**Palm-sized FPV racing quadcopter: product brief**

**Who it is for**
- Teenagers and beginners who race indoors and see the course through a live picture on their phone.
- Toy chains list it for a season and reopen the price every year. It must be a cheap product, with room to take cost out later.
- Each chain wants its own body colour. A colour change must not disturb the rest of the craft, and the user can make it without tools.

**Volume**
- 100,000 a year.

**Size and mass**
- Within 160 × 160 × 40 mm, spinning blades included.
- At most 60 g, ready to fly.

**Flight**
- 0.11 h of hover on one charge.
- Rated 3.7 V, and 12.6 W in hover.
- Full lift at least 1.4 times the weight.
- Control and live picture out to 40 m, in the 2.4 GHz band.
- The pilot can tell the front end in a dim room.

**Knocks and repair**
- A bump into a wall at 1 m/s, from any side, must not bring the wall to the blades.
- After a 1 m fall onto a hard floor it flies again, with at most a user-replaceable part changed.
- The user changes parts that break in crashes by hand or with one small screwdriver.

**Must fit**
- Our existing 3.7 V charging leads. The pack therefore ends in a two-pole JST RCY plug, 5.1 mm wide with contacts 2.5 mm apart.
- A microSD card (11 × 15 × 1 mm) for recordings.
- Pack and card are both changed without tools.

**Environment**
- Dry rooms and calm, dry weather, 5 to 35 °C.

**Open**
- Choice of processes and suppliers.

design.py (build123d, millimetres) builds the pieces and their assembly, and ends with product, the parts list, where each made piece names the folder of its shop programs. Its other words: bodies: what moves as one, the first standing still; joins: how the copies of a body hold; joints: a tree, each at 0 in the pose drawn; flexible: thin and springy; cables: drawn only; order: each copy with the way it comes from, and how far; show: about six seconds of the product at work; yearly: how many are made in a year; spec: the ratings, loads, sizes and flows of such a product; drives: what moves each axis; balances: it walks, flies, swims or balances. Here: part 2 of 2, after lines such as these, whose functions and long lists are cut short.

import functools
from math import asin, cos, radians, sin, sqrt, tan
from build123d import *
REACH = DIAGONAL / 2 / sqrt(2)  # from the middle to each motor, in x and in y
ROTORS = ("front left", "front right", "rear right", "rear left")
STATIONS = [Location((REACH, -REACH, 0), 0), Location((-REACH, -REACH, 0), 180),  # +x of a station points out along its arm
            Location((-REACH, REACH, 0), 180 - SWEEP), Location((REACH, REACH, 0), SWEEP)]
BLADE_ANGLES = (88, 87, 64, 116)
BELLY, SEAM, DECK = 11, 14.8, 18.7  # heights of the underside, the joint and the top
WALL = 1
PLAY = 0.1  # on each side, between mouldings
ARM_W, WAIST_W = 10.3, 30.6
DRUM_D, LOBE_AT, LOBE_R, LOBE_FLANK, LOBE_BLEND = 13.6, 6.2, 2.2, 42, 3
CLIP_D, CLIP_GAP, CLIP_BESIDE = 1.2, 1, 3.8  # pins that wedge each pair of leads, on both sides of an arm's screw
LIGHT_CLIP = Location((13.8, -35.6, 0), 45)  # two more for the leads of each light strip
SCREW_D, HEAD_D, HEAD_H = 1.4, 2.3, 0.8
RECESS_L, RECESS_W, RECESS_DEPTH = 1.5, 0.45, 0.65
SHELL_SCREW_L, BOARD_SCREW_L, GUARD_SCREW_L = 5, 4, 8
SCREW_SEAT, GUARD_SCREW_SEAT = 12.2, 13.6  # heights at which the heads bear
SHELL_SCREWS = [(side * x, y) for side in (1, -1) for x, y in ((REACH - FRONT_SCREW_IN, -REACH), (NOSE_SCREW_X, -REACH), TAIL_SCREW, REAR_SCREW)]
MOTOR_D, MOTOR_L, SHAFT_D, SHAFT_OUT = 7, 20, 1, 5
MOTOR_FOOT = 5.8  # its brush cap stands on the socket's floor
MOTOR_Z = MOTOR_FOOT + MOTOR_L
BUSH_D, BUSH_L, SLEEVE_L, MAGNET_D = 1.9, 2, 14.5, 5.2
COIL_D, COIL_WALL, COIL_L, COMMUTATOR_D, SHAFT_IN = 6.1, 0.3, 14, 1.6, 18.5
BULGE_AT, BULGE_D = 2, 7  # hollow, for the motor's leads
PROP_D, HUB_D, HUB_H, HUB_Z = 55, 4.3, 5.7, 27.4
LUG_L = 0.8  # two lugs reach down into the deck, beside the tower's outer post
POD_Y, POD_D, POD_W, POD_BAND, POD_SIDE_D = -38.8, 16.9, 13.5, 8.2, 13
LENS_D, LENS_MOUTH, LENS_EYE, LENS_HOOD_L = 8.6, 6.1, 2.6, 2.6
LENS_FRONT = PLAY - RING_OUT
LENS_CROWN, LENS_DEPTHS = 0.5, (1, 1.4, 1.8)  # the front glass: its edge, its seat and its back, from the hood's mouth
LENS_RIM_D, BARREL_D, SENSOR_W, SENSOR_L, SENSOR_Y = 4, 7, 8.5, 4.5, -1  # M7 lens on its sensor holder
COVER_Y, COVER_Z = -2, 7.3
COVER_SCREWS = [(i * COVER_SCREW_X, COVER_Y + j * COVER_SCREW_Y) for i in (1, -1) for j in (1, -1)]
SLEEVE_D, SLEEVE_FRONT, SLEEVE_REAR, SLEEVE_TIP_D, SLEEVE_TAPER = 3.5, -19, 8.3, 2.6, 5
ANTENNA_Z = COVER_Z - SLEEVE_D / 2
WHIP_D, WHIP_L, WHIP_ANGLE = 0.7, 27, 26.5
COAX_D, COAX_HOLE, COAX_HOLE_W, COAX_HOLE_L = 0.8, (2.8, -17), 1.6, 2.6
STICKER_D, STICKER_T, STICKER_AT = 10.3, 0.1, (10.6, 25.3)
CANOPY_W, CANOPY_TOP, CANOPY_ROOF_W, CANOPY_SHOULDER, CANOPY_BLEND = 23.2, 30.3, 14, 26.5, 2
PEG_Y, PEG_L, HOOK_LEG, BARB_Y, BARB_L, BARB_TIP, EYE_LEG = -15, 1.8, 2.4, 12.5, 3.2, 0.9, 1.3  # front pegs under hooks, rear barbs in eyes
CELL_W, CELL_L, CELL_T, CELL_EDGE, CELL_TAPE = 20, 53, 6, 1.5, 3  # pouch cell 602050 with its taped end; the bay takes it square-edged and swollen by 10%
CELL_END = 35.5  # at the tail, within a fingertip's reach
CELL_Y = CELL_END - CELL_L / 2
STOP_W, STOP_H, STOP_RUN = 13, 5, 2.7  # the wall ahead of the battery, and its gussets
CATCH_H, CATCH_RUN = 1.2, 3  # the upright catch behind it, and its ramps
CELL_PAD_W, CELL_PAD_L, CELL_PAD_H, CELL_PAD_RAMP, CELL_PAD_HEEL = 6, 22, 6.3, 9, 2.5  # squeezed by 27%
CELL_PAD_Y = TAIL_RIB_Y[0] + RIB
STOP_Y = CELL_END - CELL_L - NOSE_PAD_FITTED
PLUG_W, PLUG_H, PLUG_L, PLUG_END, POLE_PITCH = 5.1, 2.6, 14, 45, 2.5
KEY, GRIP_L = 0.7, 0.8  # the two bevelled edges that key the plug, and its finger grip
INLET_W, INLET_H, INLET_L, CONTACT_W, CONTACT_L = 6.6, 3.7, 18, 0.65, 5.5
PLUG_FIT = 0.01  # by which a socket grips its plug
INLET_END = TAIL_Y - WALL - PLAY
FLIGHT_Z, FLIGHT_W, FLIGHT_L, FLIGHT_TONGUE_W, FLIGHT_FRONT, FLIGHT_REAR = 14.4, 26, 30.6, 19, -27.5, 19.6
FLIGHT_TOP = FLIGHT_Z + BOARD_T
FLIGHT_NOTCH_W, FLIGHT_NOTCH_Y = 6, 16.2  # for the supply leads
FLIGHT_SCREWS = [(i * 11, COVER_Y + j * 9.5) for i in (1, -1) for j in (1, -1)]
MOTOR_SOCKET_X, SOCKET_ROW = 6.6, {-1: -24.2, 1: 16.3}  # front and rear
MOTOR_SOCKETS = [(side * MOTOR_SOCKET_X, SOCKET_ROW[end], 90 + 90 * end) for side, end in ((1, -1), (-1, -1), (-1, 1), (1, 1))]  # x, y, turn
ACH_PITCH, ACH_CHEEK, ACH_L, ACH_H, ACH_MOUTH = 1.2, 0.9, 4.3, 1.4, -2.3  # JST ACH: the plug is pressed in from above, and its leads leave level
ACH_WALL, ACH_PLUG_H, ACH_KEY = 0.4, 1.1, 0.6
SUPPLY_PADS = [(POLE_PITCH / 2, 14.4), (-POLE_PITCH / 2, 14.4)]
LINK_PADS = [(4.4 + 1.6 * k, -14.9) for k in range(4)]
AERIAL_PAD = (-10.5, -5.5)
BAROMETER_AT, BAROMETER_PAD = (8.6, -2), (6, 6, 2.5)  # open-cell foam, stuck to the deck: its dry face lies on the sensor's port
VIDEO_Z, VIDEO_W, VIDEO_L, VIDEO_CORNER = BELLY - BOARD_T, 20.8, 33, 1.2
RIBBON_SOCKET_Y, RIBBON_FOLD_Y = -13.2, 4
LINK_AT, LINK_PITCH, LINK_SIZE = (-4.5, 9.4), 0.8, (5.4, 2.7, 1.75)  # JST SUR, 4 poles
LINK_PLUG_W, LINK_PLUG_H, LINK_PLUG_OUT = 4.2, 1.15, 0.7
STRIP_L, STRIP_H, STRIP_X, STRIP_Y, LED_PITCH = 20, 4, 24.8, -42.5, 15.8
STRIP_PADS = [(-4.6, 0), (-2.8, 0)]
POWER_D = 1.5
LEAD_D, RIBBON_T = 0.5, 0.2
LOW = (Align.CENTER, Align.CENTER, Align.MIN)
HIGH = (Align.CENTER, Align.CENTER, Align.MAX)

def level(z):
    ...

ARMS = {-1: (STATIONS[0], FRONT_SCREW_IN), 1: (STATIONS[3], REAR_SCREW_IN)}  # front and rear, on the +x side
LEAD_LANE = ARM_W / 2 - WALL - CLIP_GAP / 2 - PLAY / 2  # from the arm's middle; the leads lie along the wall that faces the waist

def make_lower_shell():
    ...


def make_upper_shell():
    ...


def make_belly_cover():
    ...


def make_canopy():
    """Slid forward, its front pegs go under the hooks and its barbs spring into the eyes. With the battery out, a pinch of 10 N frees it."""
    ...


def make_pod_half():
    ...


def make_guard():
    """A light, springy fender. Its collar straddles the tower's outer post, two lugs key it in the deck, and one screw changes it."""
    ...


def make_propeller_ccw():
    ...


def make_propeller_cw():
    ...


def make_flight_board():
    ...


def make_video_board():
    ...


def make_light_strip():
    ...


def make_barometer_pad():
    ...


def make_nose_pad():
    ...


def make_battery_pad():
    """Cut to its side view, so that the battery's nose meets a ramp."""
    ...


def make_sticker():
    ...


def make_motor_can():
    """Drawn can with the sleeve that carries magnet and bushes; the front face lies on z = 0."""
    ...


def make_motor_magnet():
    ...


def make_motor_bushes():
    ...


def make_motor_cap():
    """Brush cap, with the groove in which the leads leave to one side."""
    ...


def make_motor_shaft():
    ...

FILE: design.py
def make_motor_coil():
    """Self-supporting winding on its commutator disc."""
    with BuildPart() as coil:
        with Locations((0, 0, -SLEEVE_L - 1.5)):
            Cylinder(COIL_D / 2, COIL_L, align=LOW)
            Cylinder(COMMUTATOR_D / 2, 2.2, align=HIGH)
        with Locations((0, 0, -SLEEVE_L - 0.5)):
            Cylinder(COIL_D / 2 - COIL_WALL, COIL_L, align=LOW, mode=Mode.SUBTRACT)
            Cylinder(COMMUTATOR_D / 2, 0.45, align=LOW)  # thrust collar
        Hole(SHAFT_D / 2)
    return coil.part


def make_camera():
    """Lens hood, barrel and sensor holder, about the pod's middle."""
    eye, seat, back = (LENS_FRONT + depth for depth in LENS_DEPTHS)
    with BuildPart() as camera:
        with BuildSketch():
            Polygon((0, back), (LENS_RIM_D / 2, back), (LENS_RIM_D / 2, seat), (LENS_EYE / 2, seat), (LENS_EYE / 2, eye),
                    (LENS_MOUTH / 2, LENS_FRONT + 0.3), (LENS_MOUTH / 2, LENS_FRONT), (LENS_D / 2, LENS_FRONT), (LENS_D / 2, LENS_FRONT + LENS_HOOD_L),
                    (BARREL_D / 2, LENS_FRONT + LENS_HOOD_L), (BARREL_D / 2, SENSOR_Y), (0, SENSOR_Y), align=None)
        revolve(axis=Axis.Y)
        with Locations((0, SENSOR_Y)):
            Box(SENSOR_W, SENSOR_L, SENSOR_W)
    return camera.part


def make_lens():
    eye, seat, back = (LENS_FRONT + depth for depth in LENS_DEPTHS)
    with BuildPart() as lens:
        with BuildSketch():
            with BuildLine():
                Polyline((0, eye - LENS_CROWN), (0, back), (LENS_RIM_D / 2, back), (LENS_RIM_D / 2, seat), (LENS_EYE / 2, seat), (LENS_EYE / 2, eye))
                RadiusArc((LENS_EYE / 2, eye), (0, eye - LENS_CROWN), 2)
            make_face()
        revolve(axis=Axis.Y)
    return lens.part


def make_antenna_sleeve():
    with BuildPart() as sleeve:
        with BuildSketch():
            Polygon((0, SLEEVE_FRONT), (SLEEVE_D / 2 - 0.5, SLEEVE_FRONT), (SLEEVE_D / 2, SLEEVE_FRONT + 0.8), (SLEEVE_D / 2, SLEEVE_REAR - SLEEVE_TAPER),
                    (SLEEVE_TIP_D / 2, SLEEVE_REAR), (0, SLEEVE_REAR), align=None)
        revolve(axis=Axis.Y)
    return sleeve.part


def make_antenna_whip():
    with BuildPart() as whip:
        with BuildSketch(Plane(origin=(0, SLEEVE_REAR, 0), z_dir=(-sin(radians(WHIP_ANGLE)), cos(radians(WHIP_ANGLE)), 0)).offset(-1)):
            Circle(WHIP_D / 2)
        extrude(amount=WHIP_L + 1)
        split(bisect_by=Plane.XZ.offset(-SLEEVE_REAR), keep=Keep.BOTTOM)
    return whip.part


def make_cell():
    with BuildPart() as cell:
        with Locations((0, -CELL_TAPE / 2)):
            Box(CELL_W, CELL_L - CELL_TAPE, CELL_T, align=LOW)
        fillet(cell.edges().filter_by(Axis.Y), CELL_EDGE)
        fillet(cell.faces().sort_by(Axis.Y)[0].edges(), 1)
    return cell.part


def make_cell_end():
    """The protection board under its tape."""
    with BuildPart() as end:
        with Locations((0, (CELL_L - CELL_TAPE) / 2)):
            Box(CELL_W, CELL_TAPE, CELL_T, align=LOW)
        fillet(end.edges().filter_by(Axis.Y), CELL_EDGE)
        fillet(end.faces().sort_by(Axis.Y)[-1].edges(), 0.3)
    return end.part


def keyed_section(y, grow):
    with BuildSketch(Plane.XZ.offset(-y)) as section:
        Rectangle(PLUG_W + 2 * grow, PLUG_H + 2 * grow)
        chamfer(section.vertices().group_by(Axis.Y)[-1], KEY)
    return section.sketch


def make_battery_plug():
    with BuildPart() as plug:
        extrude(keyed_section(PLUG_END, 0), PLUG_L)
        chamfer(plug.faces().sort_by(Axis.Y)[0].edges(), 0.3)
        with Locations((0, PLUG_END - GRIP_L / 2, -KEY / 2)):
            Box(PLUG_W + 1, GRIP_L, PLUG_H - KEY)
        with BuildSketch(Plane.XZ.offset(PLUG_L - PLUG_END)), GridLocations(POLE_PITCH, 0, 2, 1):
            Rectangle(CONTACT_W, CONTACT_W)
        extrude(amount=-CONTACT_L - 0.5, mode=Mode.SUBTRACT)
    return plug.part


def make_power_socket():
    with BuildPart() as socket:
        with Locations((0, INLET_END - INLET_L / 2)):
            Box(INLET_W, INLET_L, INLET_H)
        extrude(keyed_section(INLET_END, -PLUG_FIT), INLET_END - PLUG_END + PLUG_L, mode=Mode.SUBTRACT)
        with BuildSketch(Plane.XZ.offset(PLUG_L - PLUG_END)), GridLocations(POLE_PITCH, 0, 2, 1):
            Rectangle(CONTACT_W, CONTACT_W)
        extrude(amount=-CONTACT_L)
    return socket.part


def make_link_socket():
    width, length, height = LINK_SIZE
    with BuildPart() as socket:
        Box(width, length, height, align=LOW)
        with Locations((0, LINK_PLUG_OUT, height / 2)):
            Box(LINK_PLUG_W - 2 * PLUG_FIT, length, LINK_PLUG_H - 2 * PLUG_FIT, mode=Mode.SUBTRACT)
    return socket.part


def make_link_plug():
    _, length, height = LINK_SIZE
    with BuildPart() as plug:
        with Locations((0, LINK_PLUG_OUT, height / 2)):
            Box(LINK_PLUG_W, length, LINK_PLUG_H)
    return plug.part


def ach_plan(poles, grow):
    """The plug's outline, with the bevelled corner that keys it."""
    with BuildSketch(level(ACH_H - ACH_PLUG_H)) as plan:
        with Locations((0, ACH_MOUTH + ACH_L / 2)):
            Rectangle(poles * ACH_PITCH + 2 * (ACH_WALL + grow), ACH_L - 2 * (ACH_WALL - grow))
        chamfer(plan.vertices().group_by(Axis.Y)[-1].sort_by(Axis.X)[0], ACH_KEY)
    return plan.sketch


def ach_socket(poles):
    with BuildPart() as socket:
        with Locations((0, ACH_MOUTH + ACH_L / 2)):
            Box(poles * ACH_PITCH + 2 * ACH_CHEEK, ACH_L, ACH_H, align=LOW)
        extrude(ach_plan(poles, -PLUG_FIT), ACH_PLUG_H, mode=Mode.SUBTRACT)
        with Locations((0, ACH_MOUTH, ACH_H)):
            Box(poles * ACH_PITCH - ACH_WALL, 3 * ACH_WALL, (ACH_PLUG_H + LEAD_D) / 2 + PLAY, align=HIGH, mode=Mode.SUBTRACT)  # way for the leads
    return socket.part


def ach_plug(poles):
    with BuildPart() as plug:
        extrude(ach_plan(poles, 0), ACH_PLUG_H)
    return plug.part


def make_motor_socket():
    return ach_socket(2)


def make_motor_plug():
    return ach_plug(2)


def make_light_socket():
    return ach_socket(4)


def make_light_plug():
    return ach_plug(4)


def screw(length):
    """Thread-forming screw with a small cross-recessed pan head, which bears on z = 0."""
    with BuildPart() as part:
        Cylinder(HEAD_D / 2, HEAD_H, align=LOW)
        fillet(part.edges().group_by(Axis.Z)[-1], 0.35)
        Cylinder(SCREW_D / 2, length, align=HIGH)
        chamfer(part.edges().group_by(Axis.Z)[0], 0.25)
        with BuildSketch(level(HEAD_H)):
            with PolarLocations(0, 2, angular_range=180):
                Rectangle(RECESS_L, RECESS_W)
        extrude(amount=-RECESS_DEPTH, mode=Mode.SUBTRACT)
    return part.part


def make_shell_screw():
    return screw(SHELL_SCREW_L)


def make_board_screw():
    return screw(BOARD_SCREW_L)


def make_guard_screw():
    return screw(GUARD_SCREW_L)


MOTORS = [station * Pos(0, 0, MOTOR_Z) for station in STATIONS]
HUBS = [Location((station.position.X, station.position.Y, HUB_Z), angle) for station, angle in zip(STATIONS, BLADE_ANGLES)]
POD = Pos(0, POD_Y, SEAM)
MOTOR_PLUGS = [Location((x, y, FLIGHT_TOP), turn) for x, y, turn in MOTOR_SOCKETS]
LIGHT_PLUG, LINK_PLUG = Pos(0, SOCKET_ROW[-1], FLIGHT_TOP), Location((*LINK_AT, BELLY), -90)
UPWARD = Rot(180, 0, 0)  # a screw that is driven from below
STRIPS = [Pos(side * STRIP_X, STRIP_Y, SEAM) * Rot(0, 90 - 90 * side, 0) * Rot(90, 0, 0) for side in (1, -1)]

if __name__ == "__main__":
    can, magnet, bushes, cap, shaft, coil = make_motor_can(), make_motor_magnet(), make_motor_bushes(), make_motor_cap(), make_motor_shaft(), make_motor_coil()
    guard, clockwise, anticlockwise, pod_half, strip = make_guard(), make_propeller_cw(), make_propeller_ccw(), make_pod_half(), make_light_strip()
    shell_screw, board_screw, guard_screw = make_shell_screw(), make_board_screw(), make_guard_screw()
    motor_socket, motor_plug = make_motor_socket(), make_motor_plug()
    assembly = Compound(children=[
        Location() * make_upper_shell(),  # Upper shell-1
        Location() * make_lower_shell(),  # Lower shell-1
        Location() * make_belly_cover(),  # Belly cover-1
        Location() * make_canopy(),  # Canopy-1
        *[POD * Rot(0, turn, 0) * pod_half for turn in (0, 180)],  # Camera pod half
        POD * make_camera(),  # Camera-1
        POD * make_lens(),  # Camera lens-1
        *[place * guard for place in STATIONS],  # Guard
        *[place * clockwise for place in HUBS[0::2]],  # Propeller CW
        *[place * anticlockwise for place in HUBS[1::2]],  # Propeller CCW
        *[place * can for place in MOTORS],  # Motor can
        *[place * magnet for place in MOTORS],  # Motor magnet
        *[place * bushes for place in MOTORS],  # Motor bushes
        *[place * cap for place in MOTORS],  # Motor brush cap
        *[place * shaft for place in MOTORS],  # Motor shaft
        *[place * coil for place in MOTORS],  # Motor coil
        Pos(0, 0, FLIGHT_Z) * make_flight_board(),  # Flight board-1
        *[place * motor_socket for place in MOTOR_PLUGS],  # Motor socket
        *[place * motor_plug for place in MOTOR_PLUGS],  # Motor plug
        LIGHT_PLUG * make_light_socket(),  # Light socket-1
        LIGHT_PLUG * make_light_plug(),  # Light plug-1
        Pos(*BAROMETER_AT, DECK - WALL - BAROMETER_PAD[2]) * make_barometer_pad(),  # Barometer pad-1
        Pos(0, 0, VIDEO_Z) * make_video_board(),  # Video board-1
        LINK_PLUG * make_link_socket(),  # Link socket-1
        LINK_PLUG * make_link_plug(),  # Link plug-1
        *[place * strip for place in STRIPS],  # Light strip
        Pos(0, 0, ANTENNA_Z) * make_antenna_sleeve(),  # Antenna sleeve-1
        Pos(0, 0, ANTENNA_Z) * make_antenna_whip(),  # Antenna whip-1
        Pos(0, CELL_Y, DECK) * make_cell(),  # Battery cell-1
        Pos(0, CELL_Y, DECK) * make_cell_end(),  # Battery protection board-1
        Pos(CELL_PAD_W / 2, CELL_PAD_Y, CANOPY_TOP - WALL) * Rot(0, 0, 90) * Rot(-90, 0, 0) * make_battery_pad(),  # Battery pad-1
        Pos(0, STOP_Y, DECK + STOP_H / 2) * Rot(-90, 0, 0) * make_nose_pad(),  # Nose pad-1
        Pos(0, 0, SEAM) * make_battery_plug(),  # Battery plug-1
        Pos(0, 0, SEAM) * make_power_socket(),  # Power socket-1
        Pos(*STICKER_AT, BELLY - STICKER_T) * make_sticker(),  # Sticker-1
        *[Pos(x, y, SCREW_SEAT) * UPWARD * shell_screw for x, y in SHELL_SCREWS + COVER_SCREWS],  # Shell screw
        *[Pos(x, y, FLIGHT_TOP) * board_screw for x, y in FLIGHT_SCREWS],  # Board screw
        *[place * Pos(LOBE_AT, 0, GUARD_SCREW_SEAT) * UPWARD * guard_screw for place in STATIONS],  # Guard screw
    ])


# ---- Leads

def lead(diameter, finish, points, side=1):
    """A lead through (place, direction) pairs; side -1 gives its mirror image."""
    flip = lambda v: [round(side * v[0], 2), round(v[1], 2), round(v[2], 2)]
    return {"d": diameter, "finish": finish, "through": [["frame", flip(tuple(at)), flip(tuple(way))] for at, way in points]}


LEAD_Z, ACH_Z = BELLY + 2.5, FLIGHT_TOP + ACH_H - ACH_PLUG_H / 2  # in the clips, and at the plugs


def motor_lead(end, lane):
    """From the brush cap up the socket's channel, through the arm's two clips, to its plug; on the +x side. lane is 1 for the outer lead, -1 for the inner."""
    station, screw = ARMS[end]
    bend, beside, rise = 3.2 * LEAD_D, lane * LEAD_D / 2, WALL + LEAD_D / 2 - BULGE_AT - BULGE_D / 2
    low, across = MOTOR_FOOT + LEAD_D / 2, -end
    arm = [((rise + bend + 1.5, beside, low), (-1, 0, 0)), ((rise + bend, beside, low), (-1, 0, 0)), ((rise, beside, low + bend), (0, 0, 1)), ((rise, beside, BELLY + 0.6), (0, 0, 1)),
           ((rise - 1 + beside, 2.2 + beside, LEAD_Z - beside / 2), (-0.6, 0.8, 0.1)), *[((step - screw, LEAD_LANE + beside, LEAD_Z), (-1, 0, 0)) for step in (CLIP_BESIDE, -CLIP_BESIDE)]]
    turn = Rot(0, 0, station.orientation.Z)
    points = [((station * Pos(x, across * y, z)).position, (turn * Pos(u, across * v, w)).position) for (x, y, z), (u, v, w) in arm]
    if end < 0:
        points += [((18 + beside, -34.7 + beside, LEAD_Z + 0.6), (-0.8, 0.6, 0.15)), ((10.5 + beside, -29.7 + beside, ACH_Z - 0.2), (-1, 0.35, 0.1))]
    else:
        points += [((12 + beside, 23.8 - beside, ACH_Z - 0.4), (-1, -0.5, 0.15))]
    x, mouth = MOTOR_SOCKET_X + lane * ACH_PITCH / 2, SOCKET_ROW[end] - end * ACH_MOUTH
    return points + [((x, y, ACH_Z), (0, -end, 0)) for y in (mouth, mouth - end * ACH_WALL)]


def light_lead(pole):
    """From a light strip through its clip to the plug that both strips share; on the +x side."""
    x, beside, mouth = STRIP_X + STRIP_PADS[pole][0], (pole - 0.5) * LEAD_D, SOCKET_ROW[-1] + ACH_MOUTH
    return [((x, STRIP_Y, SEAM), (0, 1, 0)), ((x - 2.5, -REACH + 0.7 * pole, SEAM - 0.3), (-1, 0.25, -0.1)), ((LIGHT_CLIP * Pos(beside, 0, LEAD_Z + 0.3)).position, (-1, 1, 0)),
            ((8.5 + beside, -31 + beside, SEAM), (-1, 0.5, 0.25)), ((3.6 + 2 * beside, -29.3 + 1.5 * beside, ACH_Z - 0.2), (-1, 0.2, 0.1)),
            *[(((pole + 0.5) * ACH_PITCH, y, ACH_Z), (0, 1, 0)) for y in (mouth, mouth + ACH_WALL)]]


def link_lead(pole):
    """From the plug forward to the flight board: about 30 long, so that it is plugged with the belly cover held aside."""
    x, y = LINK_PADS[pole]
    plug_x, plug_y, lane = LINK_AT[0] + LINK_SIZE[1] / 2 + LINK_PLUG_OUT, LINK_AT[1] + (pole - 1.5) * LINK_PITCH, LINK_PADS[0][0] + pole * LINK_PITCH
    low, high = BELLY + LINK_SIZE[2] / 2, FLIGHT_Z - LEAD_D / 2
    return [((plug_x, plug_y, low), (1, 0, 0)), ((1.5, plug_y, low + 0.8), (1, 0, 0.3)), ((lane, LINK_AT[1] - 4, high - 0.4), (0, -1, 0.04)), ((x, y, high), (0, -1, 0))]


def supply_lead(pole):
    x, y = SUPPLY_PADS[pole]
    return [((x, INLET_END - INLET_L, SEAM), (0, -1, 0)), ((x, FLIGHT_NOTCH_Y - 0.5, FLIGHT_TOP + POWER_D / 2), (0, -1, 0)), ((x, y, FLIGHT_TOP + POWER_D / 2), (0, -1, 0))]


CELL_MIDDLE = DECK + CELL_T / 2
RED_LOOP = [((0.5, CELL_END, CELL_MIDDLE), (0, 1, 0)), ((-1.2, 42, CELL_MIDDLE + 0.3), (-0.45, 1, 0)), ((-3.9, 47.6, DECK + 1.8), (-0.3, 1, -0.7)),
            ((-2.4, 51.2, SEAM + 0.7), (0.6, 0, -1)), ((0.4, 48, SEAM - 1.4), (0.35, -1, 0.2)), ((POLE_PITCH / 2, PLUG_END, SEAM), (0.2, -1, 0.4))]
BLACK_LOOP = [((4.5, CELL_END, CELL_MIDDLE), (0, 1, 0)), ((3.9, 41, CELL_MIDDLE + 1.4), (-0.3, 1, 0.4)), ((0.4, 46.5, CELL_MIDDLE + 2.6), (-0.6, 1, 0)),
              ((-2.3, 52.4, DECK + 2), (-0.1, 0, -1)), ((-1.6, 48.4, SEAM + 1.6), (0.1, -1, -0.55)), ((-POLE_PITCH / 2, PLUG_END, SEAM), (0.1, -1, -0.2))]
COAX_Z = COVER_Z + WALL + 0.7  # a loop under the video board lets it be lifted while the lead is soldered
COAX = [((0, SLEEVE_FRONT, ANTENNA_Z), (0, -1, 0)), ((COAX_HOLE[0] / 2, SLEEVE_FRONT - 1.7, ANTENNA_Z + 0.2), (1, 0, 0.2)),
        ((COAX_HOLE[0], SLEEVE_FRONT, ANTENNA_Z + 0.8), (0, 1, 0.4)), ((*COAX_HOLE, COVER_Z + WALL / 2), (0, 1, 1)), ((COAX_HOLE[0], -14.2, COAX_Z), (0.1, 1, 0)),
        ((5.7, -11.5, COAX_Z), (1, 0, 0)), ((8.4, -14.2, COAX_Z), (0, -1, 0)), ((5.7, COAX_HOLE[1], COAX_Z + 0.4), (-1, 0, 0.2)), ((*COAX_HOLE, VIDEO_Z - COAX_D / 2), (-1, 0, 0))]
# The camera's flex runs aft under the flight board and folds back into its socket. 40 of it hang out of the bay, so that it is latched with the belly cover held aside.
RIBBON_HIGH, RIBBON_LOW = FLIGHT_Z - 0.6, BELLY + 0.7
RIBBON = [((0, POD_Y + SENSOR_Y + SENSOR_L / 2, SEAM), (0, 1, 0)), ((0, POD_Y + POD_D / 2 - WALL / 2, SEAM), (0, 1, 0)), ((0, FLIGHT_FRONT, RIBBON_HIGH), (0, 1, 0)),
          ((0, RIBBON_FOLD_Y, RIBBON_HIGH), (0, 1, 0)), ((0, RIBBON_FOLD_Y + (RIBBON_HIGH - RIBBON_LOW) / 2, (RIBBON_HIGH + RIBBON_LOW) / 2), (0, 0, -1)),
          ((0, RIBBON_FOLD_Y, RIBBON_LOW), (0, -1, 0)), ((0, RIBBON_SOCKET_Y + 1, RIBBON_LOW), (0, -1, 0))]
AERIAL = [((*AERIAL_PAD, FLIGHT_Z), (0, 0, -1)), ((AERIAL_PAD[0] - 1.3, AERIAL_PAD[1] - 1.3, BELLY + 1.7), (-1, -1, 0)), ((2 - WAIST_W / 2, -11.5, BELLY + 2), (-0.05, -1, 0.1)),
          ((1.6 - WAIST_W / 2, -20, LEAD_Z + 0.1), (0, -1, 0)), ((2.2 - WAIST_W / 2, -33, BELLY + 1.5), (0, -1, 0))]  # a quarter wave, 30 long
RED = "#e0242c plastic"
LEAD_COLOURS = {True: (RED, "blue plastic"), False: ("white plastic", "black plastic")}  # clockwise and anticlockwise motors

MOTOR = "brushed coreless drone motor type 720, 1 mm shaft, 3.7 V 1.6 A, 48000 rpm unloaded"  # two of each hand under one name
MOTOR_PARTS = ("Motor can", "Motor magnet", "Motor bushes", "Motor brush cap", "Motor shaft", "Motor coil")
BATTERY = "lithium polymer pouch cell 602050, 3.7 V, 450 mAh, 25 C, with protection board and JST RCY plug"
# The sensor compresses each frame itself: one of 720 x 576 is 35 kB, so two lie in the processor's 520 kB, and 25 a second are 7 Mbit/s
CAMERA = "camera module OV2640 with JPEG encoder, wide-angle M7 lens, 24-way flex 62 long and 6 wide, 2.8 V 0.14 W"
ANTENNA = "2.4 GHz sleeve antenna on a coaxial lead"
LINK = "JST SUR connector, 4 poles, 30 V 0.5 A"
MOTOR_LINK, LIGHT_LINK = "JST ACH connector, 2 poles, 50 V 2 A", "JST ACH connector, 4 poles, 50 V 1.5 A"
PROPELLERS = ("Propeller CW-1", "Propeller CCW-1", "Propeller CW-2", "Propeller CCW-2")
SENSE = (-1, 1, -1, 1)  # 1 is anticlockwise from above
BLACK = "#2b2e33 plastic"
ABOVE, BELOW, BEHIND = [0, 0, 1], [0, 0, -1], [0, 1, 0]


def copies(name, first, last):
    return [f"{name}-{k}" for k in range(first, last + 1)]


def moulded(folder, material="ABS", finish=BLACK):
    return {"folder": folder, "material": material, "finish": finish}


def bought(name, material, finish, grams):
    return {"bought": name, "material": material, "finish": finish, "grams": grams}


def bought_screw(length):
    return {**bought(f"thread-forming screw {SCREW_D} x {length}, cross-recessed pan head {HEAD_D}", "steel, nickel plated", "nickel", round(0.015 + 0.009 * length, 2)),
            "threads": [{"male": True, "d": SCREW_D, "pitch": -0.45, "from": [0, 0, 0], "to": [0, 0, -length]}]}


def thrust(*turns):
    return {name: sense * 360 * n for name, sense, n in zip(ROTORS, SENSE, turns)}


FLIGHT_SOCKETS, FLIGHT_PLUGS = copies("Motor socket", 1, 4) + ["Light socket-1"], copies("Motor plug", 1, 4) + ["Light plug-1"]

product = {
    "name": "Mini FPV racing quadcopter",
    "yearly": 100000,
    "pieces": {
        "Upper shell": moulded("upper_shell"),
        "Lower shell": moulded("lower_shell"),
        "Belly cover": moulded("belly_cover"),
        "Camera pod half": moulded("pod_half"),
        "Canopy": moulded("canopy", "ABS", "#35d455 plastic"),
        "Guard": moulded("guard", "PA6"),
        "Propeller CW": moulded("propeller_cw", "PA6"),
        "Propeller CCW": moulded("propeller_ccw", "PA6"),
        "Flight board": {"folder": "flight_board", "material": "FR4", "finish": "green plastic"},
        "Video board": {"folder": "video_board", "material": "FR4", "finish": "blue plastic"},
        "Light strip": {"folder": "light_strip", "material": "FR4", "finish": "red plastic"},
        "Barometer pad": {"folder": "barometer_pad", "material": "foam", "finish": "black foam"},
        "Battery pad": {"folder": "battery_pad", "material": "foam", "finish": "black foam"},
        "Nose pad": {"folder": "nose_pad", "material": "foam", "finish": "black foam"},
        "Sticker": {"folder": "sticker", "material": "PET", "finish": "#8fe03c plastic"},
        "Motor can": bought(MOTOR, "steel, nickel plated", "nickel", 1.05),
        "Motor magnet": bought(MOTOR, "NdFeB", "dark grey paint", 1.5),
        "Motor bushes": bought(MOTOR, "sintered bronze", "bronze", 0.12),
        "Motor brush cap": bought(MOTOR, "nylon", "#efe8dc plastic", 0.1),
        "Motor shaft": bought(MOTOR, "stainless steel", "steel", 0.14),
        "Motor coil": bought(MOTOR, "copper", "copper", 0.39),
        "Camera": bought(CAMERA, "plastic", "#17171a plastic", 0.7),
        "Camera lens": bought(CAMERA, "glass", "#4a2f2a plastic", 0.01),
        "Antenna sleeve": bought(ANTENNA, "brass tube in heat-shrink", "#34363b plastic", 0.4),
        "Antenna whip": {**bought(ANTENNA, "copper wire in FEP", "white plastic", 0.03), "flexible": True},
        "Battery cell": bought(BATTERY, "foil pouch, lithium polymer", "silver foil", 11.8),
        "Battery protection board": bought(BATTERY, "circuit board under polyimide tape", "#d9a21b plastic", 0.9),
        "Battery plug": bought("JST RCY plug, 2 poles, 3 A", "nylon", RED, 0.3),
        "Power socket": bought("JST RCY socket, 2 poles, 3 A", "nylon", RED, 0.4),
        "Link socket": bought(LINK + ", header", "nylon", "#efe8dc plastic", 0.04),
        "Link plug": bought(LINK + ", plug", "nylon", "black plastic", 0.03),
        "Motor socket": bought(MOTOR_LINK + ", header", "nylon", "#efe8dc plastic", 0.02),
        "Motor plug": bought(MOTOR_LINK + ", plug", "nylon", "black plastic", 0.02),
        "Light socket": bought(LIGHT_LINK + ", header", "nylon", "#efe8dc plastic", 0.03),
        "Light plug": bought(LIGHT_LINK + ", plug", "nylon", "black plastic", 0.03),
        "Shell screw": bought_screw(SHELL_SCREW_L),
        "Board screw": bought_screw(BOARD_SCREW_L),
        "Guard screw": bought_screw(GUARD_SCREW_L),
    },
    "bodies": {"frame": ["Lower shell-1"],
               **{f"{name} rotor": [f"Motor shaft-{k}", f"Motor coil-{k}", propeller] for k, (name, propeller) in enumerate(zip(ROTORS, PROPELLERS), 1)}},
    "joins": [
        *[[f"Motor can-{k}", "Lower shell-1", "press"] for k in range(1, 5)],
        *[[propeller, f"Motor shaft-{k}", "press"] for k, propeller in enumerate(PROPELLERS, 1)],
        ["Canopy-1", "Upper shell-1", "snap"],
        ["Antenna sleeve-1", "Belly cover-1", "press"],
        ["Camera pod half-1", "Camera pod half-2", "press"],
        ["Camera-1", "Camera pod half-2", "glue"],
        ["Barometer pad-1", "Upper shell-1", "glue"],
        ["Nose pad-1", "Upper shell-1", "glue"],
        ["Battery pad-1", "Canopy-1", "glue"],
        ["Battery protection board-1", "Battery cell-1", "glue"],  # taped on by the cell's maker
        ["Sticker-1", "Lower shell-1", "glue"],
        ["Link socket-1", "Video board-1", "solder"],
        *[[socket, "Flight board-1", "solder"] for socket in FLIGHT_SOCKETS],
        # Each plug is held by its contacts' springs, and pulled by hand
        *[[plug, socket, "press"] for plug, socket in zip(FLIGHT_PLUGS, FLIGHT_SOCKETS)],
        ["Link plug-1", "Link socket-1", "press"],
        ["Battery plug-1", "Power socket-1", "press"],
    ],
    "joints": [{"name": name, "type": "hinge", "on": "frame", "moves": f"{name} rotor", "at": list(place.position), "axis": ABOVE} for name, place in zip(ROTORS, MOTORS)],
    # Direct drive; no brake and no encoder, the gyro closes the loop. A rotor lifts 13 g in hover, at 20,000 rpm and 0.65 mN m, and 20 g at 1 mN m.
    # The speed is what the motor may run at; this propeller holds it to 25,000 to 28,000 rpm, by the cell's charge
    "drives": [{"joint": name, "by": [f"Motor can-{k}", f"Motor shaft-{k}"], "rated": 0.0007, "peak": 0.001, "speed": 38000 * 6, "brake": False} for k, name in enumerate(ROTORS, 1)],
    "balances": True,

    # VBAT: the cell, 3.7 V (4.2 full, 2.9 in a climb when nearly spent), behind its own protection board, through the RCY plug and two 22 AWG leads to J1 of the flight board.
    #   It gives 4 x 0.75 + 0.4 = 3.4 A in hover, for 7 minutes, and 4 x 1.6 + 0.4 = 6.8 A for the seconds of a full climb.
    #   Pulling that plug is the stop: it cuts drives and logic. Stopping when the radio link is lost is left to the firmware.
    # Motors: low-side switches Q1 to Q4 (5 A) with flyback diodes, keyed plugs (2 A) at J2 to J5. In hover each winding carries 1 A, and its switch is on for 75% of the time; 1.6 A at full throttle.
    #   Each switch returns through a shunt of 20 milliohms that the controller reads. A jammed rotor draws up to 3.4 A, and is cut off after 0.2 s, when its coil has warmed by 16 K.
    # Front lights, 4 x 12 mA from VBAT: switch Q5, and one keyed plug at J6 for the two strips.
    # +3V0: regulator U5 from VBAT, 40 mA for controller U1, gyro and accelerometer U2, radio U3 (wire aerial at J8) and barometer U4; all work down to 2.4 V.
    # Video board, 0.3 A from VBAT: four-way link from J7 with the serial line. Its step-up converter holds +4V0 from a cell of 2 V on, ahead of the regulator for +3V3 (0.25 A: Wi-Fi processor, card).
    #   From that, regulators give +2V8 and +1V2 (camera, by its flex). The coaxial lead goes to the sleeve antenna.
    "cables": [
        *[lead(LEAD_D, LEAD_COLOURS[side * end < 0][side * end * lane < 0], motor_lead(end, lane), side) for side in (1, -1) for end in (-1, 1) for lane in (-1, 1)],
        *[lead(LEAD_D, colour, light_lead(pole), side) for side in (1, -1) for pole, colour in enumerate((RED, "yellow plastic"))],
        *[lead(LEAD_D, colour, link_lead(pole)) for pole, colour in enumerate((RED, "black plastic", "yellow plastic", "white plastic"))],
        *[lead(POWER_D, colour, supply_lead(pole)) for pole, colour in enumerate((RED, "black plastic"))],
        lead(POWER_D, RED, RED_LOOP),
        lead(POWER_D, "black plastic", BLACK_LOOP),
        lead(COAX_D, "silver", COAX),
        lead(RIBBON_T, "#c8781e plastic", RIBBON),
        lead(LEAD_D, "white plastic", AERIAL),
    ],
    "order": [
        {"put": ["Lower shell-1"]},
        *[{"put": [f"{part}-{k}" for part in MOTOR_PARTS], "from": ABOVE, "travel": 15} for k in range(1, 5)],  # onto the key, with the leads in the open channel
        {"group": "camera pod", "steps": [{"put": ["Camera pod half-2"]}, {"put": ["Camera-1", "Camera lens-1"], "from": ABOVE, "travel": 10},
                                          {"put": ["Camera pod half-1"], "from": ABOVE, "travel": 10}]},
        {"put": ["@camera pod"], "from": ABOVE, "travel": 20},  # its flex hangs out through the bay
        {"group": "flight board", "steps": [{"put": ["Flight board-1"]}, {"put": FLIGHT_SOCKETS, "from": ABOVE, "travel": 4}]},
        {"put": ["@flight board"], "from": ABOVE, "travel": 15},
        {"put": ["Power socket-1"], "from": ABOVE, "travel": 15},  # soldered to the board on the bench, like link and aerial, it goes in with it
        {"put": copies("Board screw", 1, 4), "from": ABOVE, "travel": 12},
        {"put": copies("Light strip", 1, 2), "from": ABOVE, "travel": 15},
        {"put": FLIGHT_PLUGS, "from": ABOVE, "travel": 5},  # and their leads into the clips
        {"group": "upper shell", "steps": [{"put": ["Upper shell-1"]}, {"put": ["Barometer pad-1"], "from": BELOW, "travel": 8}, {"put": ["Nose pad-1"], "path": [[0, 3, 0], [0, 0, 10]]}]},
        {"put": ["@upper shell"], "from": ABOVE, "travel": 20},
        {"put": copies("Shell screw", 1, 8), "from": BELOW, "travel": 18},
        {"group": "video board", "steps": [{"put": ["Video board-1"]}, {"put": ["Link socket-1"], "from": ABOVE, "travel": 4},
                                           {"put": ["Link plug-1"], "from": [1, 0, 0], "travel": 4}]},  # link and camera flex are plugged with the cover held beside the bay
        {"group": "belly", "steps": [{"put": ["Belly cover-1"]}, {"put": ["Antenna sleeve-1", "Antenna whip-1"], "from": BEHIND, "travel": 40},
                                     {"put": ["@video board"], "from": ABOVE, "travel": 8}]},
        {"put": ["@belly"], "from": BELOW, "travel": 15},
        {"put": copies("Shell screw", 9, 12), "from": BELOW, "travel": 18},
        *[{"put": [f"Guard-{k}"], "path": [[0, 0, LUG_L + PLAY], list(station.x_axis.direction * DRUM_D)]} for k, station in enumerate(STATIONS, 1)],
        {"put": copies("Guard screw", 1, 4), "from": BELOW, "travel": 22},
        {"put": list(PROPELLERS), "from": ABOVE, "travel": 8},
        {"group": "canopy", "steps": [{"put": ["Canopy-1"]}, {"put": ["Battery pad-1"], "from": BELOW, "travel": 12}]},
        {"put": ["@canopy"], "path": [[0, BARB_L + EYE_LEG + 3 * PLAY, 0], [0, 0, 15]]},
        {"put": ["Battery cell-1", "Battery protection board-1"], "path": [[0, 0, CATCH_H], [0, 65, 0]]},
        {"put": ["Battery plug-1"], "from": BEHIND, "travel": 15},
        {"put": ["Sticker-1"], "from": BELOW, "travel": 12},
    ],
    "show": [
        {"light": True, "seconds": 0.5},
        {"move": thrust(2, 2, 2, 2), "seconds": 1.5},  # arming
        {"move": thrust(7, 7, 7, 7), "seconds": 1.5, "steady": True},  # climb
        {"move": thrust(10, 10, 12, 12), "seconds": 1.2, "steady": True},  # nose down: the rear rotors run faster
        {"move": thrust(15, 13, 17, 15), "seconds": 1.3, "steady": True},  # yaw: one diagonal runs faster
    ],
    "spec": {"size": [145, 139, 33.5], "grams": 49.6, "volts": 3.7, "watts": 12.6, "run_hours": 0.11},
}
